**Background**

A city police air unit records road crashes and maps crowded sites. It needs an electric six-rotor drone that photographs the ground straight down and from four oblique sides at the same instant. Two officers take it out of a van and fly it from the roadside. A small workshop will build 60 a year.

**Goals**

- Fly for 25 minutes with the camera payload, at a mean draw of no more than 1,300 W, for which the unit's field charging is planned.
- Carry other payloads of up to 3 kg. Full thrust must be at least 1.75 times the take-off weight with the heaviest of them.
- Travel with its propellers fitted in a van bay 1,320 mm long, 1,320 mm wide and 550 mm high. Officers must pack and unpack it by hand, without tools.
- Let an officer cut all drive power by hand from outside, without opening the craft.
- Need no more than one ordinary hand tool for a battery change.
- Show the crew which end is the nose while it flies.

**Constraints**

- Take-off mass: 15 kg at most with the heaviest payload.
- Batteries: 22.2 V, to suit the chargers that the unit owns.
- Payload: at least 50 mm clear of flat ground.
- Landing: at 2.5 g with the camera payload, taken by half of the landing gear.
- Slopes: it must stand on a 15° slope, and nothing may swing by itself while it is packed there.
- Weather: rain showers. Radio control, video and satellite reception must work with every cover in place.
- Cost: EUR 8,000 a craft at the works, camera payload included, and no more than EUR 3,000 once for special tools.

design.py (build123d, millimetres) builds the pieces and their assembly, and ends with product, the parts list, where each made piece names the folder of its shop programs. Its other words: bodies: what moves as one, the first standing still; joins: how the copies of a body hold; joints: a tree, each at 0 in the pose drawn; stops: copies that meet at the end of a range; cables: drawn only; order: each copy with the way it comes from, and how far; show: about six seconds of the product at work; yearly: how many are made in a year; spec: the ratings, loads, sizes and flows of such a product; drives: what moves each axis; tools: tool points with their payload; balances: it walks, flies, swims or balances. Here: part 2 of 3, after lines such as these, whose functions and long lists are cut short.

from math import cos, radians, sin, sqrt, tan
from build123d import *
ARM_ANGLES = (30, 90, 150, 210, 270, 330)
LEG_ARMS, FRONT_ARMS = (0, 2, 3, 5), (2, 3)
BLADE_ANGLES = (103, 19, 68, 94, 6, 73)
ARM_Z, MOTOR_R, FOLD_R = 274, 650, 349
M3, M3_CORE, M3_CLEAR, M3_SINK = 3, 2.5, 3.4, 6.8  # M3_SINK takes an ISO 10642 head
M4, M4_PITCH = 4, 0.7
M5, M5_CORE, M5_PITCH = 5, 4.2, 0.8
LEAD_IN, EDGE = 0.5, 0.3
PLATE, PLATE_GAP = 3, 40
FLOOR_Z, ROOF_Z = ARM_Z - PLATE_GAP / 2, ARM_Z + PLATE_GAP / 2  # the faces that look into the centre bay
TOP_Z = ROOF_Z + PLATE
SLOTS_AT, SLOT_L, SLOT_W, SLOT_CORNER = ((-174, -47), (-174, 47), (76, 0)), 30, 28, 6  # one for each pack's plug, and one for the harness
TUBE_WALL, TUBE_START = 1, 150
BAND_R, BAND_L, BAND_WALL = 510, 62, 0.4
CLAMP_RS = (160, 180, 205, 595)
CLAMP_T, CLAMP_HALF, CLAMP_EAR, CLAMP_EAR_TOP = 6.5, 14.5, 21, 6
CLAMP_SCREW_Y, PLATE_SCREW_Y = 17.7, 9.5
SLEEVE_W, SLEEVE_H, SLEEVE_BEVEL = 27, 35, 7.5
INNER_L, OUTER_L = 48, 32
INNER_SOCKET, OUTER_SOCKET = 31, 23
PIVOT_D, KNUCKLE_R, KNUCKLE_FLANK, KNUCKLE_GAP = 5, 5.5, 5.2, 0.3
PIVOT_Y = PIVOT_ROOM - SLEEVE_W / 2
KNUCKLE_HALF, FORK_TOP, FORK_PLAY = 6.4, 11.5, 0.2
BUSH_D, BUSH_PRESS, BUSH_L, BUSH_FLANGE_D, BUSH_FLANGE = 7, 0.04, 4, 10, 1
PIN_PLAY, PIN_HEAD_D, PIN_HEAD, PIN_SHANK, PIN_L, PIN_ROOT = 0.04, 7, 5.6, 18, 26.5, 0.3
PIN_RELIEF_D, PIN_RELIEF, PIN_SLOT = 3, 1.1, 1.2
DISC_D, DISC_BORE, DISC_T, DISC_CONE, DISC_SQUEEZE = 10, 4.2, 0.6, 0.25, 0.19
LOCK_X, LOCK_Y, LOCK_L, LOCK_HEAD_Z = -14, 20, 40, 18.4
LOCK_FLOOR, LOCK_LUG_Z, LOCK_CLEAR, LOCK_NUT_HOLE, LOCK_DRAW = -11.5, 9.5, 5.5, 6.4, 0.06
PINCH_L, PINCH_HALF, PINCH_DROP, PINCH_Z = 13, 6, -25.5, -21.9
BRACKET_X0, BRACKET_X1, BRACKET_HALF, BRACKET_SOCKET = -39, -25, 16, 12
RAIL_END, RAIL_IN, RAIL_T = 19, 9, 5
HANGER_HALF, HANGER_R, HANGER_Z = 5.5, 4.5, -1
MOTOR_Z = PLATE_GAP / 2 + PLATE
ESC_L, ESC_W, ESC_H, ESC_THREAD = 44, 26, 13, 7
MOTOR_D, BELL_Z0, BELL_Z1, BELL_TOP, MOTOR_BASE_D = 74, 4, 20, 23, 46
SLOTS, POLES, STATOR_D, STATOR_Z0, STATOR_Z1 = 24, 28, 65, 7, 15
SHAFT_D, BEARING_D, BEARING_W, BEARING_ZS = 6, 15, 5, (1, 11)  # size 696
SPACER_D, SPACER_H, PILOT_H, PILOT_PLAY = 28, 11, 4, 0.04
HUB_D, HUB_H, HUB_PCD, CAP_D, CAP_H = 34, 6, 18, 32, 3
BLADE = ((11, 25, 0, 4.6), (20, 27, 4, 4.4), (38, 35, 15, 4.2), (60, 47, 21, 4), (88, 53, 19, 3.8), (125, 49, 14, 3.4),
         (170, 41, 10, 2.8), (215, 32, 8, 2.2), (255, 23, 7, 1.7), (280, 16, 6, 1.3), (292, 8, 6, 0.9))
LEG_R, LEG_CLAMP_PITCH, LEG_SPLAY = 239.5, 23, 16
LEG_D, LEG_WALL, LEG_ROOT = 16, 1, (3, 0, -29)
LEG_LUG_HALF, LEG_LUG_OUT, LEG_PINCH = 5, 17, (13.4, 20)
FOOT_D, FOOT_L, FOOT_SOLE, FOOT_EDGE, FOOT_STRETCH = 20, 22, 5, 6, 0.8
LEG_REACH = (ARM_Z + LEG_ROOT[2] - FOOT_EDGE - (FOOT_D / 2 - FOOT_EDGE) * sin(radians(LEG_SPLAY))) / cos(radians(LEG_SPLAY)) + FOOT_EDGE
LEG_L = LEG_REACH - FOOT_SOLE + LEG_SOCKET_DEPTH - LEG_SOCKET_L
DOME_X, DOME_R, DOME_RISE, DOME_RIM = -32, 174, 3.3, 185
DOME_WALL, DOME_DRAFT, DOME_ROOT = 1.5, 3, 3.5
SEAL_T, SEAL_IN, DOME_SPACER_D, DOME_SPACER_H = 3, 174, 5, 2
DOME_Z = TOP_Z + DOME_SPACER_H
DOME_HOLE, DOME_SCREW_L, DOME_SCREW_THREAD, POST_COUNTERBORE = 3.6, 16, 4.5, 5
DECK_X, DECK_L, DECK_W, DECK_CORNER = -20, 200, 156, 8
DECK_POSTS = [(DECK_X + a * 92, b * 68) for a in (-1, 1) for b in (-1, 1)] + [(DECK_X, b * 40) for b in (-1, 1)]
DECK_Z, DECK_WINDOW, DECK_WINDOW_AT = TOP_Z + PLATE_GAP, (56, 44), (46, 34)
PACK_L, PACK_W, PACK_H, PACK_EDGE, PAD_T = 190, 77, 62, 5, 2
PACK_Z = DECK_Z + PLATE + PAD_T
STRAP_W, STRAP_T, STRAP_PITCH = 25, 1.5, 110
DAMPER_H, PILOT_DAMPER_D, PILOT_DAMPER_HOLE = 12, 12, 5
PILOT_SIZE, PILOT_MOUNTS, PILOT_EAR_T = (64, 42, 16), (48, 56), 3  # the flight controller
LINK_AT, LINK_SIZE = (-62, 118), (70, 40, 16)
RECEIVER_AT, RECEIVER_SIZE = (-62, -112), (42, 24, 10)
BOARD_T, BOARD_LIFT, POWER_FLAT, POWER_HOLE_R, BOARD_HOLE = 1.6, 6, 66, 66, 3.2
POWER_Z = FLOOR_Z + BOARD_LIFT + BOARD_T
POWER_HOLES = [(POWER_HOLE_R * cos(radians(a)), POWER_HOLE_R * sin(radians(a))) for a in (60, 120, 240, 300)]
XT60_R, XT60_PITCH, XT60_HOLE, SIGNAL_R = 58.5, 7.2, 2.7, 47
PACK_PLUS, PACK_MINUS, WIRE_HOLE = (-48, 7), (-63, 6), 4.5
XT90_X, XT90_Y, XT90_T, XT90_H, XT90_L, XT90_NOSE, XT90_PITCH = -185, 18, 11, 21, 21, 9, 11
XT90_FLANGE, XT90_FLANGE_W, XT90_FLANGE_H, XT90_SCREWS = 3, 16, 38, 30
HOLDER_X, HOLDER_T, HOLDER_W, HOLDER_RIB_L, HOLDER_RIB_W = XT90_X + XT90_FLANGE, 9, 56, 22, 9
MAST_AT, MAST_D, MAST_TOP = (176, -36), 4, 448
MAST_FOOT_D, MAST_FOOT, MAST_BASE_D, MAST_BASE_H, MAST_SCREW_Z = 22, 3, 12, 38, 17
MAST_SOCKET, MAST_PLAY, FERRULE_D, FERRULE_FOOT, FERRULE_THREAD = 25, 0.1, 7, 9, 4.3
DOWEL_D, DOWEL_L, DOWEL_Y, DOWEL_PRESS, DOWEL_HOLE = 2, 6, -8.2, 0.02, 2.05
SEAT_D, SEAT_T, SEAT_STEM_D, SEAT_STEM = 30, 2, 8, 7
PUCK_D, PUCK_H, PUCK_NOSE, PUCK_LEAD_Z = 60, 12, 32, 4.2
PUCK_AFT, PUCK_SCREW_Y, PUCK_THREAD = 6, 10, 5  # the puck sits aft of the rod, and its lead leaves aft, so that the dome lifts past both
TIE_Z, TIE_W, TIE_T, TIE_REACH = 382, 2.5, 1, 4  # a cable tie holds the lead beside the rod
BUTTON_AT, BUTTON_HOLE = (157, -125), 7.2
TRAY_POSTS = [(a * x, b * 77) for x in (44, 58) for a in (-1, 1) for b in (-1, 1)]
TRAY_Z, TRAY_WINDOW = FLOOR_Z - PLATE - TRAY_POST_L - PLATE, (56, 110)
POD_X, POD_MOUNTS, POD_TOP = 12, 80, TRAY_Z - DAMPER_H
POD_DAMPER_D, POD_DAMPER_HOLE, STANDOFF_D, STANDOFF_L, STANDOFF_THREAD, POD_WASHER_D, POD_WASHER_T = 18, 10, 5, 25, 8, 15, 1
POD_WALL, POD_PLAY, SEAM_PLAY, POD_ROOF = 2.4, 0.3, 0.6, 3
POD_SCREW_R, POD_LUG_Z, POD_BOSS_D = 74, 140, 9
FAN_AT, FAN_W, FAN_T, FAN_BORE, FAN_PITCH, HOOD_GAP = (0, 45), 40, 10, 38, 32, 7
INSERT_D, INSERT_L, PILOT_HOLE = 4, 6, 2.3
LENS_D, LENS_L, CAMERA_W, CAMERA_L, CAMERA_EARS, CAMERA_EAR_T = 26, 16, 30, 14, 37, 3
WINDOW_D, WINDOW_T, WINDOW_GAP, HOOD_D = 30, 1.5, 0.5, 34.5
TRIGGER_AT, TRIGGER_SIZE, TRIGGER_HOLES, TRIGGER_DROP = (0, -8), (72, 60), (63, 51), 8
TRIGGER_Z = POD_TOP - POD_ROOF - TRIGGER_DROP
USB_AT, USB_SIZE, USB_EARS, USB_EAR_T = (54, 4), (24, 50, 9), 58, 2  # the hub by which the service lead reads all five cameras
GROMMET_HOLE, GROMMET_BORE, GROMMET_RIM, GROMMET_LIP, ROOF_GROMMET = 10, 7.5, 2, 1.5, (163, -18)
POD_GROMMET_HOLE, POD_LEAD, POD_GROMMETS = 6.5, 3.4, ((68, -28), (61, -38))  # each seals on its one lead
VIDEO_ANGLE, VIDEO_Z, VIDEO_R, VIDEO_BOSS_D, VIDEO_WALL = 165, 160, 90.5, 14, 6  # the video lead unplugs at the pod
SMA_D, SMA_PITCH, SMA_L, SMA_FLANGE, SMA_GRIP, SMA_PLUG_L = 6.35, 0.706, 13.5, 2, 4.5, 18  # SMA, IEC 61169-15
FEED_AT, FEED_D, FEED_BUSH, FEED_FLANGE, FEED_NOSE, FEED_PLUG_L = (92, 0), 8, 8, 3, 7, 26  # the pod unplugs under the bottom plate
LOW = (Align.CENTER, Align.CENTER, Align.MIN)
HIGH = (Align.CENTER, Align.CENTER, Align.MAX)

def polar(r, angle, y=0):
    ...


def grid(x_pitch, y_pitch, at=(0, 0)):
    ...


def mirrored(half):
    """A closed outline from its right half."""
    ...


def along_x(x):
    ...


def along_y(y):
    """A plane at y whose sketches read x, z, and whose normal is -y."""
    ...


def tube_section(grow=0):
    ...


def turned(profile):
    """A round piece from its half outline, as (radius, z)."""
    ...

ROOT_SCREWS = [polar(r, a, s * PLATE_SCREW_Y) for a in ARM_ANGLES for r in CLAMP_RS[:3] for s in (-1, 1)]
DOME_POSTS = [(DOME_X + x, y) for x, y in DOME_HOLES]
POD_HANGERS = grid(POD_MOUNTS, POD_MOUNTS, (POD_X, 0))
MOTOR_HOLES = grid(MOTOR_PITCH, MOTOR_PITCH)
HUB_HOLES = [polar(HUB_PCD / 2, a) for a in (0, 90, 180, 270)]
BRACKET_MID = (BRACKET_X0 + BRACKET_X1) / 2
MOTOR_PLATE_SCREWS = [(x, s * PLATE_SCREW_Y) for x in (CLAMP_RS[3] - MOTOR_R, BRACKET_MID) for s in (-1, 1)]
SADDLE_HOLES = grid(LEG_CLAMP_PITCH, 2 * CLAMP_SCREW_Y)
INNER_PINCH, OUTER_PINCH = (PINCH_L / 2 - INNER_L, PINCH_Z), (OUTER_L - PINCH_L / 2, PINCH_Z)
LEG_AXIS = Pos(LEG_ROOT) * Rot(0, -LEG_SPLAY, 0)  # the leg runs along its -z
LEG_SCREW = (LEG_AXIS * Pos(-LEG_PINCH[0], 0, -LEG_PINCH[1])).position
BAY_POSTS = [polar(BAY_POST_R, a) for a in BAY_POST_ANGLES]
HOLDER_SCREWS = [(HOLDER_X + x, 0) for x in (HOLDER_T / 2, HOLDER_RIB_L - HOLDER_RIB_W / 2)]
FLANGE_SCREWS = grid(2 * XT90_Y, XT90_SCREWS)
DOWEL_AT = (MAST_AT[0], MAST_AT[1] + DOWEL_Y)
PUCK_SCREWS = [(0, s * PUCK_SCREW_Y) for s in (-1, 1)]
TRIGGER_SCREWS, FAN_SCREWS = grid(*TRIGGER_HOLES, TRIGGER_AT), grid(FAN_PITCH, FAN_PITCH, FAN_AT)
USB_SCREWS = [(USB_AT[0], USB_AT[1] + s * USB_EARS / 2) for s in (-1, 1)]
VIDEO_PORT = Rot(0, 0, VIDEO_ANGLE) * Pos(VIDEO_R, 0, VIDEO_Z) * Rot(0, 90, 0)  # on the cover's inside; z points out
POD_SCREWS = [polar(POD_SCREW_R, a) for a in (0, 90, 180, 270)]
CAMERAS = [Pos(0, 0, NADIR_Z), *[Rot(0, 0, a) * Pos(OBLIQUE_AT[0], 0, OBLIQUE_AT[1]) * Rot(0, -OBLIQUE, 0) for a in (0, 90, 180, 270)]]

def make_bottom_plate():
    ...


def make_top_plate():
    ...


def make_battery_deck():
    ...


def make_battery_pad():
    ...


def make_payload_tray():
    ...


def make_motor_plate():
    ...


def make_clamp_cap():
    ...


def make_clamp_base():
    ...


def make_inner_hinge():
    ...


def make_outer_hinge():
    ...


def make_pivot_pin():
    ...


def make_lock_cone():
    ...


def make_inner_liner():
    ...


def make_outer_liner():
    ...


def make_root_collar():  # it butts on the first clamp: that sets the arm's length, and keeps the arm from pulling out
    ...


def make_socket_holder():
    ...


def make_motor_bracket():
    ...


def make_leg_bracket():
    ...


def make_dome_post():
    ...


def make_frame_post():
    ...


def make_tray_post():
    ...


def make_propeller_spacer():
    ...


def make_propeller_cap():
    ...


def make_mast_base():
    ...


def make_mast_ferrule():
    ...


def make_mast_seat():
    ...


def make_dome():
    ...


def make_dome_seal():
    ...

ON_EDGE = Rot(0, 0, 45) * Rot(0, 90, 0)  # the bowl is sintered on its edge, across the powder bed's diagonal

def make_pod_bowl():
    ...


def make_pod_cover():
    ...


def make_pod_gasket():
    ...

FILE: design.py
# ---------------------------------------------------------------- Boards
def make_power_board():
    with BuildPart() as p:
        with BuildSketch():
            RegularPolygon(POWER_FLAT, 6, major_radius=False)
            with Locations(*POWER_HOLES):
                Circle(BOARD_HOLE / 2, mode=Mode.SUBTRACT)
            with Locations(*[(x, s * y) for x, y in (PACK_PLUS, PACK_MINUS) for s in (-1, 1)]):
                Circle(WIRE_HOLE / 2, mode=Mode.SUBTRACT)
            with Locations(*[polar(XT60_R, a, s * XT60_PITCH / 2) for a in ARM_ANGLES for s in (-1, 1)]):
                Circle(XT60_HOLE / 2, mode=Mode.SUBTRACT)
        extrude(amount=BOARD_T)
    return p.part


def make_trigger_board():
    with BuildPart() as p:
        with BuildSketch():
            Rectangle(*TRIGGER_SIZE)
            with Locations(*grid(*TRIGGER_HOLES)):
                Circle(BOARD_HOLE / 2, mode=Mode.SUBTRACT)
        extrude(amount=BOARD_T)
    return p.part


# ---------------------------------------------------------------- Bought: tubes
MAST_FOOT_Z = TOP_Z + MAST_BASE_H - MAST_SOCKET
MAST_L = MAST_TOP - MAST_FOOT_Z - FERRULE_FOOT
OUTER_START = FOLD_R + OUTER_L - OUTER_SOCKET
ROOT_L = FOLD_R - INNER_L + INNER_SOCKET - TUBE_START
OUTER_TUBE_L = MOTOR_R + BRACKET_X0 + BRACKET_SOCKET - OUTER_START


def octagonal(length, outside, inside):
    with BuildPart() as p:
        with BuildSketch(Plane.YZ):
            add(tube_section(outside))
            add(tube_section(inside), mode=Mode.SUBTRACT)
        extrude(amount=length)
    return p.part


def make_root_tube():
    return octagonal(ROOT_L, 0, -TUBE_WALL)


def make_outer_tube():
    return octagonal(OUTER_TUBE_L, 0, -TUBE_WALL)


def make_marker_sleeve():
    return octagonal(BAND_L, BAND_WALL, 0)


def ring(outside, bore, length):
    with BuildPart() as p:
        with BuildSketch():
            Circle(outside / 2)
            if bore:
                Circle(bore / 2, mode=Mode.SUBTRACT)
        extrude(amount=length)
    return p.part


def make_leg():
    return ring(LEG_D, LEG_D - 2 * LEG_WALL, LEG_L)


def make_mast():
    return ring(MAST_D, 0, MAST_L)


def make_foot():
    with BuildPart() as p:
        Cylinder(FOOT_D / 2, FOOT_L, align=LOW)
        fillet(p.edges().sort_by(Axis.Z)[0], FOOT_EDGE)
        with Locations((0, 0, FOOT_L)):
            Hole((LEG_D - FOOT_STRETCH) / 2, depth=FOOT_L - FOOT_SOLE)
    return p.part


# ---------------------------------------------------------------- Bought: the drive
def make_motor_stator():
    with BuildPart() as p:
        add(turned([(6, 0), (MOTOR_BASE_D / 2, 0), (MOTOR_BASE_D / 2, 6), (12, 6), (12, BEARING_ZS[1] + BEARING_W), (6, BEARING_ZS[1] + BEARING_W)]))
        with BuildSketch(Plane.XY.offset(STATOR_Z0)):  # the laminations
            Circle(21)
            Circle(11, mode=Mode.SUBTRACT)
            with PolarLocations(20, SLOTS):
                Rectangle(STATOR_D / 2 - 21, 2.6, align=(Align.MIN, Align.CENTER))
            with PolarLocations(STATOR_D / 2 - 0.2, SLOTS):
                Rectangle(1.3, 6.4, align=(Align.MAX, Align.CENTER))
        extrude(amount=STATOR_Z1 - STATOR_Z0)
        with Locations((0, 0, 0), (0, 0, BEARING_ZS[1])):
            Cylinder(BEARING_D / 2, BEARING_ZS[0] + BEARING_W, align=LOW, mode=Mode.SUBTRACT)
        with Locations(*MOTOR_HOLES):
            Cylinder(M3 / 2, 6, align=LOW, mode=Mode.SUBTRACT)
    return p.part


def make_motor_winding():
    with BuildPart() as p:
        with BuildSketch(Plane.XY.offset(STATOR_Z1)):
            Circle(24.5)
            Circle(22.5, mode=Mode.SUBTRACT)
        extrude(amount=1.2)
        with BuildSketch(Plane.XY.offset(STATOR_Z0 - 0.8)):
            with PolarLocations(23.5, SLOTS):
                Rectangle(7, 5.4, align=(Align.MIN, Align.CENTER))
        extrude(amount=STATOR_Z1 - STATOR_Z0 + 2.4)
        with BuildSketch(Plane.XY.offset(STATOR_Z0)):
            with PolarLocations(22, SLOTS):
                Rectangle(10, 2.6, align=(Align.MIN, Align.CENTER))
        extrude(amount=STATOR_Z1 - STATOR_Z0, mode=Mode.SUBTRACT)
    return p.part


def make_motor_bearing():
    return ring(BEARING_D, SHAFT_D, BEARING_W)


def make_motor_bell():
    r, shaft = MOTOR_D / 2, SHAFT_D / 2
    with BuildPart() as p:
        add(turned([(0, -1.5), (shaft, -1.5), (shaft, 0), (5, 0), (5, BEARING_ZS[0] - 0.1), (shaft - 0.02, BEARING_ZS[0] - 0.1), (shaft - 0.02, 16.1), (4.5, 16.1), (4.5, 17),
                    (14, 17), (15, 18.2), (r - 2, 18.2), (r - 2, BELL_Z0), (r, BELL_Z0), (r, BELL_Z1 - 0.8), (r - 0.8, BELL_Z1), (SPACER_D / 2 + 1, BELL_Z1 + 1.2),
                    (SPACER_D / 2, BELL_Z1 + 2), (SPACER_D / 2, BELL_TOP), (shaft, BELL_TOP), (shaft, BELL_TOP + 3), (0, BELL_TOP + 3)]))
        with BuildSketch(Plane.XY.offset(STATOR_Z0 - 1)):  # magnets
            with PolarLocations(STATOR_D / 2 + 0.4, POLES):
                Rectangle(2.4, 6, align=(Align.MIN, Align.CENTER))
        extrude(amount=STATOR_Z1 - STATOR_Z0 + 2)
        with Locations(*[(x, y, BELL_TOP) for x, y in HUB_HOLES]):
            Hole(M3 / 2, depth=6)
    return p.part


def aerofoil(r, chord, angle, thick, hand):
    """A blade's section at radius r; with hand = 1 the leading edge looks to +y."""
    steps = (1, 0.75, 0.5, 0.25, 0.08, 0.015)
    half = lambda t: thick * (1.48 * sqrt(t) - 0.63 * t - 1.76 * t ** 2 + 1.42 * t ** 3 - 0.51 * t ** 4) + 0.15 * t
    camber = lambda t: 0.004 * angle * chord * t * (1 - t) * 2
    shape = [(t, camber(t) + half(t)) for t in steps] + [(0, 0)] + [(t, camber(t) - half(t)) for t in reversed(steps)]
    points = [polar((0.4 - t) * chord - 2, angle, z) for t, z in shape]
    with BuildSketch(along_x(r), mode=Mode.PRIVATE) as s:
        with BuildLine():
            edge = Spline(*[(hand * y, z + HUB_H / 2) for y, z in points])
            Line(edge @ 1, edge @ 0)
        make_face()
    return s.sketch


def propeller(hand):
    with BuildPart(mode=Mode.PRIVATE) as blade:
        loft([aerofoil(*row, hand) for row in BLADE])
    with BuildPart() as p:
        Cylinder(HUB_D / 2, HUB_H, align=LOW)
        with PolarLocations(0, 2):
            add(blade.part)
        with Locations((0, 0, HUB_H)):
            Hole(SHAFT_D / 2)
            with Locations(*HUB_HOLES):
                Hole(M3_CLEAR / 2)
    return p.part


def make_propeller_ccw():
    return propeller(1)


def make_propeller_cw():
    return propeller(-1)


def make_speed_controller():
    with BuildPart() as p:
        Box(ESC_L, ESC_W, ESC_H)
        fillet(p.edges().filter_by(Axis.Z), 3)
        with Locations((0, 0, -ESC_H / 2)):
            with GridLocations(0, 4, 1, 5):
                Box(ESC_L, 2, 2, align=LOW, mode=Mode.SUBTRACT)
        with Locations(along_y(-ESC_W / 2), Rot(0, 0, 180) * along_y(-ESC_W / 2).location):
            Hole(M3 / 2, depth=ESC_THREAD)
    return p.part


# ---------------------------------------------------------------- Bought: supply, avionics and payload
def case(size, corner=4, edge=1):
    with BuildPart() as p:
        with BuildSketch():
            RectangleRounded(size[0], size[1], corner)
        extrude(amount=size[2])
        chamfer(p.edges().group_by(Axis.Z)[-1], edge)
    return p.part


def make_battery():
    with BuildPart() as p:
        Box(PACK_L, PACK_W, PACK_H, align=LOW)
        fillet(p.edges(), PACK_EDGE)
    return p.part


def make_service_plug():
    with BuildPart() as p:
        add(turned([(0, 0), (1.8, 0), (3.5, -8), (3.5, -22), (2.5, -22), (2.5, -27), (0, -27)]))
    return p.part


def make_battery_strap():
    h = PACK_Z + PACK_H - DECK_Z
    with BuildPart() as p:
        with BuildSketch(Plane.YZ):
            for grow, mode in ((STRAP_T, Mode.ADD), (0, Mode.SUBTRACT)):
                with Locations((0, h / 2)):
                    RectangleRounded(DECK_W + 2 * grow, h + 2 * grow, PACK_EDGE + grow, mode=mode)
                with Locations((0, h / 4 - grow / 2)):
                    Rectangle(DECK_W + 2 * grow, h / 2 + grow, mode=mode)
        extrude(amount=STRAP_W / 2, both=True)
    return p.part


def make_flight_controller():
    with BuildPart() as p:
        add(case(PILOT_SIZE))
        with BuildSketch():
            with GridLocations(PILOT_MOUNTS[0], 0, 2, 1):
                SlotCenterToCenter(PILOT_MOUNTS[1], 9, rotation=90)
            with Locations(*grid(*PILOT_MOUNTS)):
                Circle(PILOT_DAMPER_HOLE / 2, mode=Mode.SUBTRACT)
        extrude(amount=PILOT_EAR_T)
    return p.part


def make_video_link():
    with BuildPart() as p:
        add(case(LINK_SIZE))
        with Locations((0, 0, LINK_SIZE[2])):
            with Locations((-8, 0)), GridLocations(0, 6, 1, 5):
                Box(44, 3, 3, align=HIGH, mode=Mode.SUBTRACT)
            with Locations((26, -12), (26, 10)):
                Cylinder(4, 60, align=LOW)
    return p.part


def make_receiver():
    with BuildPart() as p:
        add(case(RECEIVER_SIZE, 2))
        with Locations((14, 0, RECEIVER_SIZE[2])):
            Cylinder(1.5, 70, align=LOW)
    return p.part


def make_satellite_puck():
    with BuildPart() as p:
        with BuildSketch(Plane.XZ):
            with BuildLine():
                Polyline((0, PUCK_H), (0, 0), (PUCK_D / 2 - 3.5, 0))
                TangentArc((PUCK_D / 2 - 3.5, 0), (PUCK_D / 2, 3.5), tangent=(1, 0))
                Line((PUCK_D / 2, 3.5), (PUCK_D / 2, 4.5))
                TangentArc((PUCK_D / 2, 4.5), (PUCK_D / 2 - 3, PUCK_H - 4), tangent=(0, 1))
                TangentArc((0, PUCK_H), (PUCK_D / 2 - 3, PUCK_H - 4), tangent=(1, 0))
            make_face()
        revolve(axis=Axis.Z)
        with Locations(along_x(PUCK_NOSE) * Pos(0, PUCK_LEAD_Z) * Rot(180, 0, 0)):  # the nose, where the lead leaves aft
            Cone(2.4, 3.6, 9, align=LOW)
        with Locations(*[(x - PUCK_AFT, y) for x, y in PUCK_SCREWS]):
            Hole(M3 / 2, depth=PUCK_THREAD)
    return p.part


def make_lead_tie():
    with BuildPart() as p:
        with BuildSketch():
            with Locations((0, TIE_REACH / 2)):
                SlotCenterToCenter(TIE_REACH, MAST_D + 2 * TIE_T, rotation=90)
                SlotCenterToCenter(TIE_REACH, MAST_D, rotation=90, mode=Mode.SUBTRACT)
        extrude(amount=TIE_W)
    return p.part


def make_arming_button():
    with BuildPart() as p:
        add(turned([(0, -14), (4.75, -14), (4.75, -PLATE), (3.5, -PLATE), (3.5, 3), (2, 3), (2, 8), (0, 8)]))
        with Locations((0, 0, -14)):
            Box(6, 0.6, 5, align=HIGH)
    return p.part


def panel_nut(d):
    with BuildPart() as p:
        with BuildSketch():
            RegularPolygon(d / 2 + 1.5, 6, major_radius=False)
            Circle(d / 2, mode=Mode.SUBTRACT)
        extrude(amount=2)
    return p.part


def plug_section(w, h):
    """The keyed outline of an XT plug."""
    with BuildSketch(mode=Mode.PRIVATE) as s:
        Rectangle(w, h)
        chamfer(s.vertices().group_by(Axis.X)[0], h / 4)
    return s.sketch


def xt_female(w, h, body, nose):
    with BuildPart() as p:
        extrude(along_x(0) * plug_section(w, h), -body)
        extrude(along_x(0) * plug_section(w - 1.76, h - 1.76), nose)  # a friction fit in the male half's shroud
    return p.part


def xt_male(w, h, body, nose):
    with BuildPart() as p:
        extrude(along_x(0) * plug_section(w, h), body)
        extrude(along_x(0) * plug_section(w - 1.8, h - 1.8), nose, mode=Mode.SUBTRACT)
        with Locations(*[(body - i, 0, s * h / 2) for i in (2.5, 5) for s in (-1, 1)]):
            Box(1.2, w / 2, 1.2, mode=Mode.SUBTRACT)
    return p.part


XT60 = (15.5, 8.2, 9.5, 7.7)  # width, height, body, nose
XT60_FACE, XT60_PLUG_L = XT60_R + 7.6, 16


def make_arm_socket():
    return xt_female(*XT60)


def make_arm_plug():
    return xt_male(XT60[0], XT60[1], XT60_PLUG_L, XT60[3])


def make_battery_socket():
    with BuildPart() as p:
        with BuildSketch(Plane.YZ):
            RectangleRounded(XT90_FLANGE_H, XT90_FLANGE_W, 4)
            add(plug_section(XT90_H, XT90_T), mode=Mode.SUBTRACT)
            with GridLocations(XT90_SCREWS, 0, 2, 1):
                Circle(BOARD_HOLE / 2, mode=Mode.SUBTRACT)
        extrude(amount=XT90_FLANGE)
        add(xt_male(XT90_H, XT90_T, XT90_L, XT90_NOSE))
    return p.part


def make_battery_plug():
    return xt_female(XT90_H, XT90_T, XT90_L, XT90_NOSE)


def make_camera():
    with BuildPart() as p:
        add(turned([(0, 0.6), (LENS_D / 2 - 3, 1.5), (LENS_D / 2 - 2, 0), (LENS_D / 2, 0), (LENS_D / 2, LENS_L), (0, LENS_L)]))
        with BuildSketch(Plane.XY.offset(LENS_L)):
            RectangleRounded(CAMERA_W, CAMERA_W, 3)
        extrude(amount=CAMERA_L)
        with BuildSketch(Plane.XY.offset(LENS_L + CAMERA_EAR_T)):  # the fins
            with PolarLocations(CAMERA_W / 2, 4), GridLocations(0, 3, 1, 7):
                Rectangle(6, 1.5)
        extrude(amount=CAMERA_L, mode=Mode.SUBTRACT)
        with BuildSketch(Plane.XY.offset(LENS_L)):
            SlotCenterToCenter(CAMERA_EARS, 7, rotation=90)
            with Locations((0, -CAMERA_EARS / 2), (0, CAMERA_EARS / 2)):
                Circle(BOARD_HOLE / 2, mode=Mode.SUBTRACT)
        extrude(amount=CAMERA_EAR_T)
    return p.part


def make_fan():
    with BuildPart() as p:
        with BuildSketch():
            RectangleRounded(FAN_W, FAN_W, 4)
            Circle(FAN_BORE / 2, mode=Mode.SUBTRACT)
            Circle(9)
            with Locations(*grid(FAN_PITCH, FAN_PITCH)):
                Circle(BOARD_HOLE / 2, mode=Mode.SUBTRACT)
        extrude(amount=FAN_T)
        with PolarLocations(0, 2, angular_range=180):
            Box(FAN_W - 1, 2, 1.5, align=LOW)
        with PolarLocations(13, 7), Locations(Pos(0, 0, FAN_T / 2 + 1) * Rot(45, 0, 0)):
            Box(10, 7, 0.8)
    return p.part


def make_usb_hub():
    with BuildPart() as p:
        add(case(USB_SIZE, 2))
        with BuildSketch():
            SlotCenterToCenter(USB_EARS, 7, rotation=90)
            with GridLocations(0, USB_EARS, 1, 2):
                Circle(BOARD_HOLE / 2, mode=Mode.SUBTRACT)
        extrude(amount=USB_EAR_T)
    return p.part


def bellows(d, seat, height, wall, low_bore, high_bore):
    """The hollow ball of a damper, standing on z = 0; seat and bores are radii."""
    waist, end = seat - 2 * wall, 1 + 0.3 * wall
    with BuildPart(mode=Mode.PRIVATE) as p:
        with BuildSketch(Plane.XZ):
            with BuildLine():
                Polyline((waist, end), (low_bore, end), (low_bore, 0), (seat, 0), (seat, 1))
                ThreePointArc((seat, 1), (d / 2, height / 2), (seat, height - 1))
                Polyline((seat, height - 1), (seat, height), (high_bore, height), (high_bore, height - end), (waist, height - end))
                ThreePointArc((waist, height - end), (d / 2 - wall, height / 2), (waist, end))
            make_face()
        revolve(axis=Axis.Z)
    return p.part


def make_pilot_damper():
    neck, bore = PILOT_DAMPER_HOLE / 2, 1.5
    with BuildPart() as p:
        add(bellows(PILOT_DAMPER_D, neck + 0.8, DAMPER_H, 0.5, bore, bore))
        with Locations(Rot(180, 0, 0), Pos(0, 0, DAMPER_H)):
            add(turned([(bore, 0), (neck, 0), (neck, PLATE), (neck + 1, PLATE), (neck, PLATE + 1.5), (bore, PLATE + 1.5)]))
    return p.part


def make_pod_damper():
    neck, grip = POD_DAMPER_HOLE / 2, STANDOFF_D / 2
    with BuildPart() as p:
        add(bellows(POD_DAMPER_D, neck + 1.2, DAMPER_H, 1, grip, neck - 1))
        add(turned([(neck - 1, DAMPER_H), (neck, DAMPER_H), (neck, DAMPER_H + PLATE), (neck - 1, DAMPER_H + PLATE)]))
        with Locations((0, 0, DAMPER_H + PLATE)):
            add(bellows(POD_DAMPER_D, neck + 1.2, STANDOFF_L - DAMPER_H - PLATE, 1, neck - 1, grip))
    return p.part


def make_standoff():
    with BuildPart() as p:
        Cylinder(STANDOFF_D / 2, STANDOFF_L, align=LOW)
        with Locations((0, 0, 0), (0, 0, STANDOFF_L)):
            Hole(M3 / 2, depth=STANDOFF_THREAD)
    return p.part


def make_grommet(hole, bore):
    bore, groove, r = bore / 2, hole / 2, hole / 2 + GROMMET_RIM
    return turned([(bore, -GROMMET_LIP), (r, -GROMMET_LIP), (r, 0), (groove, 0), (groove, PLATE), (r, PLATE), (r, PLATE + GROMMET_LIP), (bore, PLATE + GROMMET_LIP)])


def make_video_socket():
    with BuildPart() as p:
        Cylinder(SMA_D / 2, SMA_L, align=LOW)
        with BuildSketch():
            RegularPolygon(4, 6, major_radius=False)
        extrude(amount=-SMA_FLANGE)
    return p.part


def make_video_plug():
    with BuildPart() as p:
        with BuildSketch():
            RegularPolygon(4, 6, major_radius=False)
        extrude(amount=8)
        Cylinder(2.2, SMA_PLUG_L, align=LOW)
        Hole(SMA_D / 2, depth=SMA_GRIP + 1)
    return p.part


def make_edge_strip():
    with BuildPart() as p:
        for z, height, reach in ((-1, 1, 2), (0, PLATE, 0), (PLATE, 1, 2)):
            with BuildSketch(Plane.XY.offset(z)):
                RectangleRounded(SLOT_L + 2 * reach, SLOT_W + 2 * reach, SLOT_CORNER + reach)
                RectangleRounded(SLOT_L - 2, SLOT_W - 2, SLOT_CORNER - 1, mode=Mode.SUBTRACT)
            extrude(amount=height)
    return p.part


def make_pod_socket():  # M8 circular connector, IEC 61076-2-104
    r = FEED_D / 2
    with BuildPart() as p:
        add(turned([(0, -FEED_FLANGE - FEED_NOSE), (r, -FEED_FLANGE - FEED_NOSE), (r, FEED_BUSH), (0, FEED_BUSH)]))
        with BuildSketch():
            RegularPolygon(5.5, 6, major_radius=False)
        extrude(amount=-FEED_FLANGE)
    return p.part


def make_pod_plug():
    return turned([(0, -FEED_PLUG_L), (2.5, -FEED_PLUG_L), (4.3, -18), (4.3, -10), (5, -10), (5, 0), (FEED_D / 2, 0), (FEED_D / 2, 1 - FEED_NOSE), (0, 1 - FEED_NOSE)])


# ---------------------------------------------------------------- Bought: fasteners
def screw(outline, d, length, key, key_top):
    """A screw from its head's outline, with a hexagon socket."""
    with BuildPart() as p:
        add(turned([(0, -length), (d / 2 - 0.35, -length), (d / 2, -length + 0.35), *outline, (0, key_top)]))
        with BuildSketch(Plane.XY.offset(key_top)):
            RegularPolygon(key / 2, 6, major_radius=False)
        extrude(amount=-key / 2, mode=Mode.SUBTRACT)
    return p.part


def cap_screw(length):  # ISO 4762 M3
    return screw([(1.5, 0), (2.75, 0), (2.75, 2.7), (2.5, 3)], M3, length, 2.5, 3)


def button_screw(length):  # ISO 7380 M3
    return screw([(1.5, 0), (2.85, 0), (2.85, 0.25), (2.6, 0.66), (2, 1.25), (1.2, 1.65)], M3, length, 2, 1.65)


def sunk_screw(length):  # ISO 10642 M3
    return screw([(1.5, -1.86), (3.36, 0)], M3, length, 2, 0)


def tapping_screw(length):  # pan head, 2.9
    with BuildPart() as p:
        add(turned([(0, -length), (0.3, -length), (1.45, -length + 2.3), (1.45, 0), (2.75, 0), (2.75, 1.4), (1.8, 2.4), (0, 2.4)]))
        with Locations((0, 0, 2.4)), PolarLocations(0, 2, angular_range=180):
            Box(2.8, 0.6, 1.2, align=HIGH, mode=Mode.SUBTRACT)
    return p.part


def thumb_screw(length, relieved=0):
    """A knurled screw with a hexagon socket; a captive one has its shank relieved under the head."""
    shank = [(1.5, -relieved), (1.1, -relieved), (1.1, 0)] if relieved else [(1.5, 0)]
    with BuildPart() as p:
        add(screw([*shank, (3, 0), (3, 3), (3.5, 3.5), (3.5, 8.5), (3, 9)], M3, length, 2.5, 9))
        with Locations((0, 0, 3.2)), PolarLocations(3.7, 10):
            Box(0.8, 0.6, 6, align=LOW, mode=Mode.SUBTRACT)
    return p.part


def make_wing_screw():  # DIN 316 M5
    with BuildPart() as p:
        add(turned([(0, -LOCK_L), (2, -LOCK_L), (M5 / 2, -LOCK_L + 0.5), (M5 / 2, 0), (5, 0), (4, 6.5), (0, 6.5)]))
        with BuildSketch(Plane.XZ):
            Polygon(*mirrored([(4, 1), (10, 3), (6, 10), (2, 5)]), align=None)
            with Locations((-8.3, 7.3), (8.3, 7.3)):
                Circle(4.7)
        extrude(amount=1, both=True)
    return p.part


def make_lock_nut(d, flats, body, height):  # ISO 10511
    with BuildPart() as p:
        with BuildSketch():
            RegularPolygon(flats / 2, 6, major_radius=False)
        extrude(amount=body)
        Cylinder(flats / 2 - 0.25, height, align=LOW)
        Hole(d / 2)
    return p.part


def make_clinch_nut():  # M5
    return turned([(M5 / 2, -0.9), (LOCK_NUT_HOLE / 2, -0.9), (LOCK_NUT_HOLE / 2, 0), (4.35, 0), (4.35, 2), (M5 / 2, 2)])


def make_pivot_bush():
    bore, r = PIVOT_D / 2, (BUSH_D + BUSH_PRESS) / 2
    return turned([(bore, -BUSH_L), (r - EDGE, -BUSH_L), (r, EDGE - BUSH_L), (r, 0), (BUSH_FLANGE_D / 2, 0),
                   (BUSH_FLANGE_D / 2, BUSH_FLANGE), (bore + EDGE, BUSH_FLANGE), (bore, BUSH_FLANGE - EDGE)])


def make_disc_spring():  # DIN 2093, at its free height
    return turned([(DISC_D / 2, 0), (DISC_D / 2, -DISC_T), (DISC_BORE / 2, -DISC_T - DISC_CONE), (DISC_BORE / 2, -DISC_CONE)])


def make_insert():
    return turned([(M3 / 2, 0), (M3 / 2, -INSERT_L), (INSERT_D / 2, -INSERT_L), (INSERT_D / 2, 0)])


def arm(k, r=0, y=0, z=0):
    """A place on arm k."""
    return Rot(0, 0, ARM_ANGLES[k]) * Pos(r, y, ARM_Z + z)


def rotor(k, z=0):
    return arm(k, MOTOR_R, 0, MOTOR_Z + z) * Rot(0, 0, BLADE_ANGLES[k] - ARM_ANGLES[k])


ARMS, SIDES = range(6), (-1, 1)
FLIP, FROM_Y, FROM_MINUS_Y = Rot(180, 0, 0), Rot(-90, 0, 0), Rot(90, 0, 0)
POD = Pos(POD_X, 0, 0)
LEG_CLAMPS = (LEG_R - LEG_CLAMP_PITCH / 2, LEG_R + LEG_CLAMP_PITCH / 2)
XT90_PLACES = [Pos(XT90_X, s * XT90_Y, ARM_Z) * Rot(90, 0, 0) for s in SIDES]
SERVICE_PLUG = POD * Rot(0, 0, -41) * Pos(105, 0, 148) * Rot(0, -22, 0)
XT60_Z = POWER_Z + XT60[1] / 2 - ARM_Z
PROP_Z = BELL_TOP + SPACER_H
FEED_PLUG_Z = FLOOR_Z - PLATE - FEED_FLANGE - 1
PIVOT_NUT_Z = -FORK_TOP - 2 * DISC_T - DISC_CONE + DISC_SQUEEZE
VIDEO_PLUG = POD * VIDEO_PORT * Pos(0, 0, SMA_L - SMA_GRIP)
FAN_Z = POD_TOP - POD_ROOF - FAN_T

if __name__ == "__main__":
    clamp_cap, clamp_base, dome_post, frame_post, tray_post = make_clamp_cap(), make_clamp_base(), make_dome_post(), make_frame_post(), make_tray_post()
    root_tube, outer_tube, marker_sleeve = make_root_tube(), make_outer_tube(), make_marker_sleeve()
    inner_hinge, outer_hinge, wing_screw = make_inner_hinge(), make_outer_hinge(), make_wing_screw()
    pivot_pin, pivot_bush, disc_spring, pivot_nut = make_pivot_pin(), make_pivot_bush(), make_disc_spring(), make_lock_nut(M4, 7, 3.2, 5)
    lock_cone, clinch_nut, inner_liner, outer_liner, root_collar = make_lock_cone(), make_clinch_nut(), make_inner_liner(), make_outer_liner(), make_root_collar()
    motor_bracket, motor_plate, speed_controller = make_motor_bracket(), make_motor_plate(), make_speed_controller()
    stator, winding, bearing, bell = make_motor_stator(), make_motor_winding(), make_motor_bearing(), make_motor_bell()
    spacer, propeller_cap, propeller_ccw, propeller_cw = make_propeller_spacer(), make_propeller_cap(), make_propeller_ccw(), make_propeller_cw()
    leg_bracket, leg, foot = make_leg_bracket(), make_leg(), make_foot()
    battery, strap, pod_grommet, camera = make_battery(), make_battery_strap(), make_grommet(POD_GROMMET_HOLE, POD_LEAD), make_camera()
    pilot_damper, pod_damper, standoff, pod_washer = make_pilot_damper(), make_pod_damper(), make_standoff(), ring(POD_WASHER_D, BOARD_HOLE, POD_WASHER_T)
    arm_socket, arm_plug, battery_socket, battery_plug = make_arm_socket(), make_arm_plug(), make_battery_socket(), make_battery_plug()
    window, board_spacer, lock_nut, insert = ring(WINDOW_D, 0, WINDOW_T), ring(6, BOARD_HOLE, BOARD_LIFT), make_lock_nut(M3, 5.5, 2.4, 4), make_insert()
    cap_6, cap_10, cap_12, cap_40, sunk_8, sunk_25 = cap_screw(6), cap_screw(10), cap_screw(12), cap_screw(40), sunk_screw(8), sunk_screw(25)
    button_6, button_8, button_16, tapping_9, tapping_16 = button_screw(6), button_screw(8), button_screw(16), tapping_screw(9.5), tapping_screw(16)
    dome_spacer, dome_screw, edge_strip = ring(DOME_SPACER_D, M3, DOME_SPACER_H), thumb_screw(DOME_SCREW_L, DOME_SCREW_L - DOME_SCREW_THREAD), make_edge_strip()
    assembly = Compound(children=[
        Pos(0, 0, FLOOR_Z - PLATE) * make_bottom_plate(),  # Bottom plate-1
        Pos(0, 0, ROOF_Z) * make_top_plate(),  # Top plate-1
        *[Pos(x, y, FLOOR_Z) * dome_post for x, y in DOME_POSTS],  # Dome post
        *[Pos(x, y, FLOOR_Z) * frame_post for x, y in BAY_POSTS],  # Frame post
        *[Pos(x, y, TOP_Z) * frame_post for x, y in DECK_POSTS],  # Frame post
        *[Pos(x, y, FLOOR_Z - PLATE) * FLIP * button_8 for x, y in (*DOME_POSTS, *BAY_POSTS)],  # Post screw
        *[Pos(x, y, ROOF_Z) * FLIP * button_8 for x, y in (*DECK_POSTS, MAST_AT)],  # Post screw
        *[Pos(x, y, TOP_Z) * button_8 for x, y in BAY_POSTS],  # Post screw
        *[Pos(x, y, TOP_Z) * sunk_8 for x, y in ROOT_SCREWS],  # Top screw
        *[Pos(x, y, FLOOR_Z - PLATE) * FLIP * button_8 for x, y in ROOT_SCREWS],  # Bottom screw
        # arms
        *[arm(k, TUBE_START) * root_tube for k in ARMS],  # Root tube
        *[arm(k, TUBE_START) * root_collar for k in ARMS],  # Root collar
        *[arm(k, OUTER_START) * outer_tube for k in ARMS],  # Outer tube
        *[arm(k, BAND_R) * marker_sleeve for k in FRONT_ARMS],  # Marker sleeve
        *[arm(k, r) * clamp_cap for k in ARMS for r in CLAMP_RS],  # Clamp cap
        *[arm(k, r) * FLIP * clamp_base for k in ARMS for r in CLAMP_RS],  # Clamp base
        *[arm(k, r, s * CLAMP_SCREW_Y, CLAMP_EAR_TOP) * cap_12 for k in ARMS for r in CLAMP_RS for s in SIDES],  # Clamp screw
        # fold joints
        *[arm(k, FOLD_R) * inner_hinge for k in ARMS],  # Inner hinge
        *[arm(k, FOLD_R) * outer_hinge for k in ARMS],  # Outer hinge
        *[arm(k, FOLD_R, PIVOT_Y) * turn * Pos(0, 0, KNUCKLE_HALF) * pivot_bush for k in ARMS for turn in (Rot(), FLIP)],  # Pivot bush
        *[arm(k, FOLD_R) * Rot(0, 180, 0) * inner_liner for k in ARMS],  # Inner liner
        *[arm(k, FOLD_R) * outer_liner for k in ARMS],  # Outer liner
        *[arm(k, FOLD_R, PIVOT_Y, KNUCKLE_HALF + BUSH_FLANGE) * pivot_pin for k in ARMS],  # Pivot pin
        *[arm(k, FOLD_R, PIVOT_Y, -FORK_TOP - i * DISC_T) * disc_spring for k in ARMS for i in range(2)],  # Disc spring

        *[arm(k, FOLD_R, PIVOT_Y, PIVOT_NUT_Z) * FLIP * pivot_nut for k in ARMS],  # Pivot nut
        *[arm(k, FOLD_R + LOCK_X, LOCK_Y, LOCK_HEAD_Z) * wing_screw for k in ARMS],  # Wing screw
        *[arm(k, FOLD_R + LOCK_X, LOCK_Y, LOCK_HEAD_Z) * lock_cone for k in ARMS],  # Lock cone
        *[arm(k, FOLD_R + LOCK_X, LOCK_Y, -SLEEVE_H / 2) * FLIP * clinch_nut for k in ARMS],  # Clinch nut
        *[arm(k, r, PINCH_HALF, PINCH_Z) * FROM_Y * cap_12 for k in ARMS for r in (FOLD_R + INNER_PINCH[0], FOLD_R + OUTER_PINCH[0], MOTOR_R + BRACKET_MID)],  # Pinch screw
        # drives
        *[arm(k, MOTOR_R) * motor_bracket for k in ARMS],  # Motor bracket
        *[arm(k, MOTOR_R, 0, MOTOR_Z - PLATE) * motor_plate for k in ARMS],  # Motor plate
        *[arm(k, MOTOR_R + x, y, MOTOR_Z) * sunk_8 for k in ARMS for x, y in MOTOR_PLATE_SCREWS],  # Motor plate screw
        *[arm(k, MOTOR_R + x, y, MOTOR_Z - PLATE - RAIL_T) * FLIP * cap_12 for k in ARMS for x, y in MOTOR_HOLES],  # Motor screw
        *[arm(k, MOTOR_R, 0, MOTOR_Z) * stator for k in ARMS],  # Motor stator
        *[arm(k, MOTOR_R, 0, MOTOR_Z) * winding for k in ARMS],  # Motor winding
        *[arm(k, MOTOR_R, 0, MOTOR_Z + z) * bearing for k in ARMS for z in BEARING_ZS],  # Motor bearing
        *[rotor(k) * bell for k in ARMS],  # Motor bell
        *[rotor(k, BELL_TOP) * spacer for k in ARMS],  # Propeller spacer
        *[rotor(k, PROP_Z) * propeller_ccw for k in ARMS[0::2]],  # Propeller CCW
        *[rotor(k, PROP_Z) * propeller_cw for k in ARMS[1::2]],  # Propeller CW
        *[rotor(k, PROP_Z + HUB_H) * propeller_cap for k in ARMS],  # Propeller cap
        *[rotor(k, PROP_Z + HUB_H + CAP_H) * Pos(x, y) * sunk_25 for k in ARMS for x, y in HUB_HOLES],  # Propeller screw
        *[arm(k, MOTOR_R, 0, HANGER_Z) * speed_controller for k in ARMS],  # Speed controller
        *[arm(k, MOTOR_R, BRACKET_HALF, HANGER_Z) * FROM_Y * button_8 for k in ARMS],  # Controller screw
        *[arm(k, MOTOR_R, -ESC_W / 2, HANGER_Z) * FROM_MINUS_Y * cap_6 for k in ARMS],  # Dowel screw
        # legs
        *[arm(k, LEG_R) * leg_bracket for k in LEG_ARMS],  # Leg bracket
        *[arm(k, r) * clamp_cap for k in LEG_ARMS for r in LEG_CLAMPS],  # Clamp cap
        *[arm(k, LEG_R + x, y, CLAMP_EAR_TOP) * cap_12 for k in LEG_ARMS for x, y in SADDLE_HOLES],  # Saddle screw
        *[arm(k, LEG_R + LEG_SCREW.X, LEG_LUG_HALF, LEG_SCREW.Z) * FROM_Y * cap_10 for k in LEG_ARMS],  # Leg screw
        *[arm(k, LEG_R) * LEG_AXIS * Pos(0, 0, FOOT_SOLE - LEG_REACH) * leg for k in LEG_ARMS],  # Leg
        *[arm(k, LEG_R) * LEG_AXIS * Pos(0, 0, -LEG_REACH) * foot for k in LEG_ARMS],  # Foot
        # centre bay
        Pos(0, 0, FLOOR_Z + BOARD_LIFT) * make_power_board(),  # Power board-1
        *[Pos(x, y, FLOOR_Z) * board_spacer for x, y in POWER_HOLES],  # Board spacer
        *[Pos(x, y, POWER_Z) * button_16 for x, y in POWER_HOLES],  # Board screw
        *[Pos(x, y, FLOOR_Z - PLATE) * FLIP * lock_nut for x, y in POWER_HOLES],  # Board nut
        *[arm(k, XT60_FACE, 0, XT60_Z) * arm_socket for k in ARMS],  # Arm socket
        *[arm(k, XT60_FACE, 0, XT60_Z) * arm_plug for k in ARMS],  # Arm plug
        *[place * battery_socket for place in XT90_PLACES],  # Battery socket
        *[place * battery_plug for place in XT90_PLACES],  # Battery plug
        Pos(HOLDER_X, 0, FLOOR_Z) * make_socket_holder(),  # Socket holder-1
        *[Pos(XT90_X, y, ARM_Z + z) * Rot(0, -90, 0) * tapping_9 for y, z in FLANGE_SCREWS],  # Holder screw
        *[Pos(x, y, FLOOR_Z - PLATE) * FLIP * tapping_9 for x, y in HOLDER_SCREWS],  # Holder screw
        *[Pos(x, y, TOP_Z) * tapping_9 for x, y in HOLDER_SCREWS],  # Holder screw
        Pos(*FEED_AT, FLOOR_Z - PLATE) * make_pod_socket(),  # Pod socket-1
        Pos(*FEED_AT, FLOOR_Z) * panel_nut(FEED_D),  # Socket nut-1
        Pos(*FEED_AT, FEED_PLUG_Z) * make_pod_plug(),  # Pod plug-1
        Pos(*ROOF_GROMMET, ROOF_Z) * make_grommet(GROMMET_HOLE, GROMMET_BORE),  # Grommet-1
        *[Pos(x, y, ROOF_Z) * edge_strip for x, y in SLOTS_AT],  # Edge strip
        # under the dome
        *[Pos(x, y, TOP_Z) * pilot_damper for x, y in grid(*PILOT_MOUNTS)],  # Controller damper
        Pos(0, 0, TOP_Z + DAMPER_H) * make_flight_controller(),  # Flight controller-1
        Pos(*LINK_AT, TOP_Z) * make_video_link(),  # Video link-1
        Pos(*RECEIVER_AT, TOP_Z) * make_receiver(),  # Receiver-1
        Pos(DECK_X, 0, DECK_Z) * make_battery_deck(),  # Battery deck-1
        *[Pos(x, y, DECK_Z + PLATE) * sunk_8 for x, y in DECK_POSTS],  # Deck screw
        Pos(DECK_X, 0, DECK_Z + PLATE) * make_battery_pad(),  # Battery pad-1
        *[Pos(DECK_X, s * (DECK_W - PACK_W) / 2, PACK_Z) * battery for s in SIDES],  # Battery
        *[Pos(DECK_X + s * STRAP_PITCH / 2, 0, DECK_Z) * strap for s in SIDES],  # Battery strap
        Pos(DOME_X, 0, TOP_Z) * make_dome_seal(),  # Dome seal-1
        *[Pos(x, y, TOP_Z) * dome_spacer for x, y in DOME_POSTS],  # Dome spacer
        Pos(DOME_X, 0, DOME_Z) * make_dome(),  # Dome-1
        *[Pos(x, y, DOME_Z + DOME_WALL) * dome_screw for x, y in DOME_POSTS],  # Dome screw
        # mast and button
        Pos(*MAST_AT, TOP_Z) * make_mast_base(),  # Mast base-1
        Pos(*DOWEL_AT, TOP_Z - DOWEL_L / 2) * ring(DOWEL_D, 0, DOWEL_L),  # Mast dowel-1
        Pos(MAST_AT[0] + MAST_BASE_D / 2, MAST_AT[1], TOP_Z + MAST_SCREW_Z) * Rot(0, 90, 0) * thumb_screw(6),  # Mast screw-1
        Pos(*MAST_AT, MAST_FOOT_Z) * make_mast_ferrule(),  # Mast ferrule-1
        Pos(*MAST_AT, MAST_FOOT_Z + FERRULE_FOOT) * make_mast(),  # Mast-1
        Pos(*MAST_AT, MAST_TOP) * make_mast_seat(),  # Mast seat-1
        Pos(*MAST_AT, MAST_TOP) * Pos(PUCK_AFT, 0) * make_satellite_puck(),  # Satellite puck-1
        *[Pos(*MAST_AT, MAST_TOP - SEAT_T) * Pos(x, y) * FLIP * button_6 for x, y in PUCK_SCREWS],  # Puck screw
        Pos(*MAST_AT, TIE_Z) * make_lead_tie(),  # Lead tie-1
        Pos(*BUTTON_AT, TOP_Z) * make_arming_button(),  # Arming button-1
        Pos(*BUTTON_AT, TOP_Z) * panel_nut(7),  # Button nut-1
        # payload
        *[Pos(x, y, TRAY_Z + PLATE) * tray_post for x, y in TRAY_POSTS],  # Tray post
        *[Pos(x, y, FLOOR_Z) * button_8 for x, y in TRAY_POSTS],  # Tray screw
        *[Pos(x, y, TRAY_Z) * FLIP * button_8 for x, y in TRAY_POSTS],  # Tray screw
        Pos(0, 0, TRAY_Z) * make_payload_tray(),  # Payload tray-1
        *[Pos(x, y, POD_TOP) * pod_damper for x, y in POD_HANGERS],  # Pod damper
        *[Pos(x, y, POD_TOP) * standoff for x, y in POD_HANGERS],  # Standoff
        *[Pos(x, y, POD_TOP + STANDOFF_L) * pod_washer for x, y in POD_HANGERS],  # Pod washer
        *[Pos(x, y, POD_TOP - POD_ROOF) * FLIP * button_8 for x, y in POD_HANGERS],  # Mount screw
        *[Pos(x, y, POD_TOP + STANDOFF_L + POD_WASHER_T) * button_8 for x, y in POD_HANGERS],  # Mount screw
        POD * make_pod_cover(),  # Pod cover-1
        POD * ON_EDGE.inverse() * make_pod_bowl(),  # Pod bowl-1
        POD * Pos(0, 0, POD_LUG_Z) * make_pod_gasket(),  # Pod gasket-1
        *[POD * Pos(x, y, POD_LUG_Z) * insert for x, y in POD_SCREWS],  # Insert
        *[POD * Pos(x, y, POD_TOP) * cap_40 for x, y in POD_SCREWS],  # Pod screw
        *[POD * Pos(x, y, POD_TOP - POD_ROOF) * pod_grommet for x, y in POD_GROMMETS],  # Pod grommet
        POD * VIDEO_PORT * make_video_socket(),  # Video socket-1
        POD * VIDEO_PORT * Pos(0, 0, VIDEO_WALL) * panel_nut(SMA_D),  # Video nut-1
        VIDEO_PLUG * make_video_plug(),  # Video plug-1
        POD * Pos(*FAN_AT, FAN_Z) * make_fan(),  # Fan-1
        *[POD * Pos(x, y, FAN_Z) * FLIP * tapping_16 for x, y in FAN_SCREWS],  # Fan screw
        POD * Pos(*USB_AT, TRIGGER_Z) * FLIP * make_usb_hub(),  # USB hub-1
        *[POD * Pos(x, y, TRIGGER_Z - USB_EAR_T) * FLIP * tapping_9 for x, y in USB_SCREWS],  # Hub screw
        *[POD * place * camera for place in CAMERAS],  # Camera
        *[POD * place * Pos(0, 0, -WINDOW_GAP - WINDOW_T) * window for place in CAMERAS],  # Lens window
        *[POD * place * Pos(0, s * CAMERA_EARS / 2, LENS_L + CAMERA_EAR_T) * tapping_9 for place in CAMERAS for s in SIDES],  # Camera screw
        POD * Pos(*TRIGGER_AT, TRIGGER_Z) * FLIP * make_trigger_board(),  # Trigger board-1
        *[POD * Pos(x, y, TRIGGER_Z - BOARD_T) * FLIP * tapping_9 for x, y in TRIGGER_SCREWS],  # Trigger screw
        SERVICE_PLUG * make_service_plug(),  # Service plug-1
    ])


# ---------------------------------------------------------------- The product
def made(folder, material, finish):
    return {"folder": folder, "material": material, "finish": finish}


def bought(name, finish, material, grams, threads=None, **more):
    return {"bought": name, "finish": finish, "material": material, "grams": grams, **({"threads": threads} if threads else {}), **more}


def standard(name, finish="stainless steel"):
    return {"bought": name, "finish": finish}


def thread(start, end, male=False, d=M3, pitch=0.5):
    return {"male": male, "d": d, "pitch": pitch, "from": list(start), "to": list(end)}


ALLOY, LAMINATE = "aluminium 6061-T6", "phenolic laminate"
GOLD, BLACK, CARBON = "#d8922f anodised aluminium", "#26272a anodised aluminium", "#222326 plastic"
MOTOR = "brushless outrunner motor 6008, 250 rpm/V, 22.2 V 700 W"

pieces = {
    "Bottom plate": made("bottom_plate", LAMINATE, CARBON),
    "Top plate": made("top_plate", LAMINATE, CARBON),
    "Battery deck": made("battery_deck", LAMINATE, CARBON),
    "Payload tray": made("payload_tray", LAMINATE, CARBON),
    "Motor plate": made("motor_plate", LAMINATE, CARBON),
    "Clamp cap": made("clamp_cap", ALLOY, GOLD),
    "Clamp base": made("clamp_base", ALLOY, GOLD),
    "Inner hinge": made("inner_hinge", ALLOY, BLACK),
    "Outer hinge": made("outer_hinge", ALLOY, BLACK),
    "Pivot pin": {**made("pivot_pin", "stainless steel 420", "stainless steel"), "threads": [thread((0, 0, -PIN_L), (0, 0, -PIN_SHANK - PIN_RELIEF), True, M4, M4_PITCH)]},
    "Lock cone": made("lock_cone", "stainless steel 303", "stainless steel"),
    "Inner liner": made("inner_liner", "PA12", "black plastic"),
    "Outer liner": made("outer_liner", "PA12", "black plastic"),
    "Root collar": made("root_collar", "PA12", "black plastic"),
    "Socket holder": made("socket_holder", "PA12", "black plastic"),
    "Motor bracket": made("motor_bracket", ALLOY, GOLD),
    "Leg bracket": made("leg_bracket", ALLOY, BLACK),
    "Frame post": made("frame_post", ALLOY, BLACK),
    "Dome post": made("dome_post", ALLOY, GOLD),
    "Tray post": made("tray_post", ALLOY, "aluminium"),
    "Propeller spacer": made("propeller_spacer", ALLOY, BLACK),
    "Propeller cap": made("propeller_cap", ALLOY, BLACK),
    "Mast base": made("mast_base", ALLOY, "aluminium"),
    "Mast ferrule": made("mast_ferrule", "stainless steel 303", "stainless steel"),
    "Mast seat": made("mast_seat", ALLOY, "aluminium"),
    "Dome": made("dome", "ASA", "#08080a gloss paint"),
    "Dome seal": made("dome_seal", "foam", "black foam"),
    "Pod gasket": made("pod_gasket", "foam", "black foam"),
    "Battery pad": made("battery_pad", "rubber EPDM", "black rubber"),
    "Pod bowl": made("pod_bowl", "PA12", "#d92a1c gloss paint"),
    "Pod cover": made("pod_cover", "PA12", "#08080a gloss paint"),
    "Power board": made("power_board", "FR4", "green"),
    "Trigger board": made("trigger_board", "FR4", "green"),
    "Root tube": bought(f"octagonal carbon fibre tube 30 x 22 x 1, {ROOT_L} long", CARBON, "carbon fibre", 24),
    "Outer tube": bought(f"octagonal carbon fibre tube 30 x 22 x 1, {OUTER_TUBE_L} long", CARBON, "carbon fibre", 36),
    "Leg": bought(f"roll-wrapped carbon fibre tube 16 x 14, {LEG_L:.1f} long", CARBON, "carbon fibre", 18),
    "Mast": bought(f"carbon fibre rod {MAST_D}, {MAST_L:g} long", CARBON, "carbon fibre", 2.5),
    "Marker sleeve": bought("adhesive-lined heat-shrink sleeve 40, orange", "#ff6a22 plastic", "polyolefin", 2, flexible=True),
    "Foot": bought("rubber ferrule for 16 tube", "black rubber", "rubber", 4),
    "Motor stator": bought(MOTOR, "blackened steel", "steel", 85, [thread((x, y, 0), (x, y, 6)) for x, y in MOTOR_HOLES]),
    "Motor winding": bought(MOTOR, "copper", "copper", 55),
    "Motor bearing": bought(MOTOR, "steel", "steel", 4),
    "Motor bell": bought(MOTOR, BLACK, "steel", 110, [thread((x, y, BELL_TOP), (x, y, BELL_TOP - 6)) for x, y in HUB_HOLES]),
    "Propeller CCW": bought("carbon fibre propeller 23 x 7.5, anticlockwise", "#1b1c20 gloss paint", "carbon fibre", 48),
    "Propeller CW": bought("carbon fibre propeller 23 x 7.5, clockwise", "#1b1c20 gloss paint", "carbon fibre", 48),
    "Speed controller": bought("brushless speed controller 6S 40 A, cased, with bullet sockets", BLACK, "aluminium", 38, [thread((0, s * ESC_W / 2, 0), (0, s * (ESC_W / 2 - ESC_THREAD), 0)) for s in SIDES]),
    "Battery": bought("lithium polymer battery pack 6S 22.2 V 16 Ah 15C, with protection board and thermistor", "#2a3f66 plastic", "plastic", 1900),
    "Battery strap": bought("hook-and-loop strap 25 x 600", "black fabric", "fabric", 10),
    "Flight controller": bought("flight controller 5 V 3 W with two supply inputs, gyroscopes, accelerometers and barometer", "#55585c plastic", "plastic", 66),
    "Video link": bought("video and telemetry radio 12 V 6 W with two antennas", BLACK, "aluminium", 95),
    "Receiver": bought("2.4 GHz radio control receiver 5 V", "black plastic", "plastic", 14),
    "Satellite puck": bought("GNSS and compass module 5 V", "white plastic", "plastic", 45, [thread((x - PUCK_AFT, y, 0), (x - PUCK_AFT, y, PUCK_THREAD)) for x, y in PUCK_SCREWS]),
    "Arming button": bought("sealed push button 12 V 0.5 A, M7 bush", "stainless steel", "stainless steel", 3, [thread((0, 0, -PLATE), (0, 0, 3), True, 7, 0.75)]),
    "Button nut": bought("panel nut M7x0.75", "blackened steel", "steel", 0.6, [thread((0, 0, 0), (0, 0, 2), False, 7, 0.75)]),
    "Arm socket": bought("XT60PW-F connector 60 A", "#f2b21c plastic", "nylon", 4),
    "Arm plug": bought("XT60-M connector 60 A", "#f2b21c plastic", "nylon", 4),
    "Battery socket": bought("XT90E-M panel connector 90 A", "#f2b21c plastic", "nylon", 11),
    "Battery plug": bought("XT90-S anti-spark connector 90 A", "#f2b21c plastic", "nylon", 8),
    "Pod socket": bought("M8 4-pole panel socket 4 A", "nickel", "brass", 6, [thread((0, 0, 0), (0, 0, FEED_BUSH), True, FEED_D, 1),
                                                                            thread((0, 0, -FEED_FLANGE), (0, 0, -FEED_FLANGE - FEED_NOSE), True, FEED_D, 1)]),
    "Socket nut": bought("panel nut M8x1", "nickel", "brass", 1, [thread((0, 0, 0), (0, 0, 2), False, FEED_D, 1)]),
    "Pod plug": bought("M8 4-pole cable plug 4 A", "black plastic", "plastic", 5, [thread((0, 0, 0), (0, 0, 1 - FEED_NOSE), False, FEED_D, 1)]),
    "Service plug": bought("round 4-pole USB service plug", "black plastic", "plastic", 2),
    "Video socket": bought("SMA bulkhead socket with seal", "brass", "brass", 3, [thread((0, 0, 0), (0, 0, SMA_L), True, SMA_D, SMA_PITCH)]),
    "Video nut": bought("SMA panel nut 1/4-36", "brass", "brass", 0.6, [thread((0, 0, 0), (0, 0, 2), False, SMA_D, SMA_PITCH)]),
    "Video plug": bought("SMA cable plug", "brass", "brass", 3, [thread((0, 0, 0), (0, 0, SMA_GRIP + 1), False, SMA_D, SMA_PITCH)]),
    "Fan": bought("axial fan 40 x 10, 12 V 1 W, IP55", "black plastic", "plastic", 15),
    "USB hub": bought("7-port USB 2.0 hub module 5 V", "black plastic", "plastic", 14),
    "Camera": bought("20 MP mapping camera module with lens, 64 GB store and USB port, in a finned case, 12 V 3 W", "black plastic", "aluminium", 85),
    "Lens window": bought("coated glass window 30 x 1.5", "clear", "glass", 3),
    "Controller damper": bought("hollow silicone damping ball 12 x 12, 30 Shore A, 0.35 N/mm", "#3d6fb4 rubber", "silicone", 0.5),
    "Pod damper": bought("hollow silicone double damping ball 18 x 25, 40 Shore A, 3.3 N/mm", "black rubber", "silicone", 2),
    "Standoff": bought("round standoff 5 x 25, M3 female at both ends", BLACK, "aluminium", 1,
                       [thread((0, 0, 0), (0, 0, STANDOFF_THREAD)), thread((0, 0, STANDOFF_L), (0, 0, STANDOFF_L - STANDOFF_THREAD))]),
    "Pod washer": bought("large washer 3.2 x 15 x 1", "blackened steel", "stainless steel", 1.3),
    "Pod grommet": bought("sealing rubber grommet for a 6.5 hole and a 3.4 lead", "black rubber", "rubber", 0.5),
    "Grommet": bought("rubber grommet for a 10 hole", "black rubber", "rubber", 1),
    "Edge strip": bought("rubber edge strip for 3 mm sheet, 105 long", "black rubber", "rubber", 1),
    "Board spacer": bought("nylon spacer 6 x 3.2 x 6", "white plastic", "nylon", 0.2),
    "Dome spacer": bought("threaded nylon retaining washer M3, 5 x 2", "black plastic", "nylon", 0.1, [thread((0, 0, 0), (0, 0, DOME_SPACER_H))]),
    "Pivot bush": bought("flanged solid bronze bush 5 x 7 x 5, flange 10 x 1", "bronze", "bronze", 1),
    "Disc spring": bought("disc spring DIN 2093 10 x 4.2 x 0.6, 500 N at 0.19", "blackened steel", "stainless spring steel 301", 0.3, flexible=True),
    "Wing screw": bought("wing screw DIN 316 M5x40", "stainless steel", "stainless steel", 11, [thread((0, 0, 0), (0, 0, -LOCK_L), True, M5, M5_PITCH)]),
    "Dome screw": bought(f"captive knurled screw M3x{DOME_SCREW_L} with hexagon socket", "stainless steel", "stainless steel", 3,
                         [thread((0, 0, DOME_SCREW_THREAD - DOME_SCREW_L), (0, 0, -DOME_SCREW_L), male=True)]),
    "Mast screw": bought("knurled thumb screw M3x6 with hexagon socket", "stainless steel", "stainless steel", 3, [thread((0, 0, 0), (0, 0, -6), male=True)]),
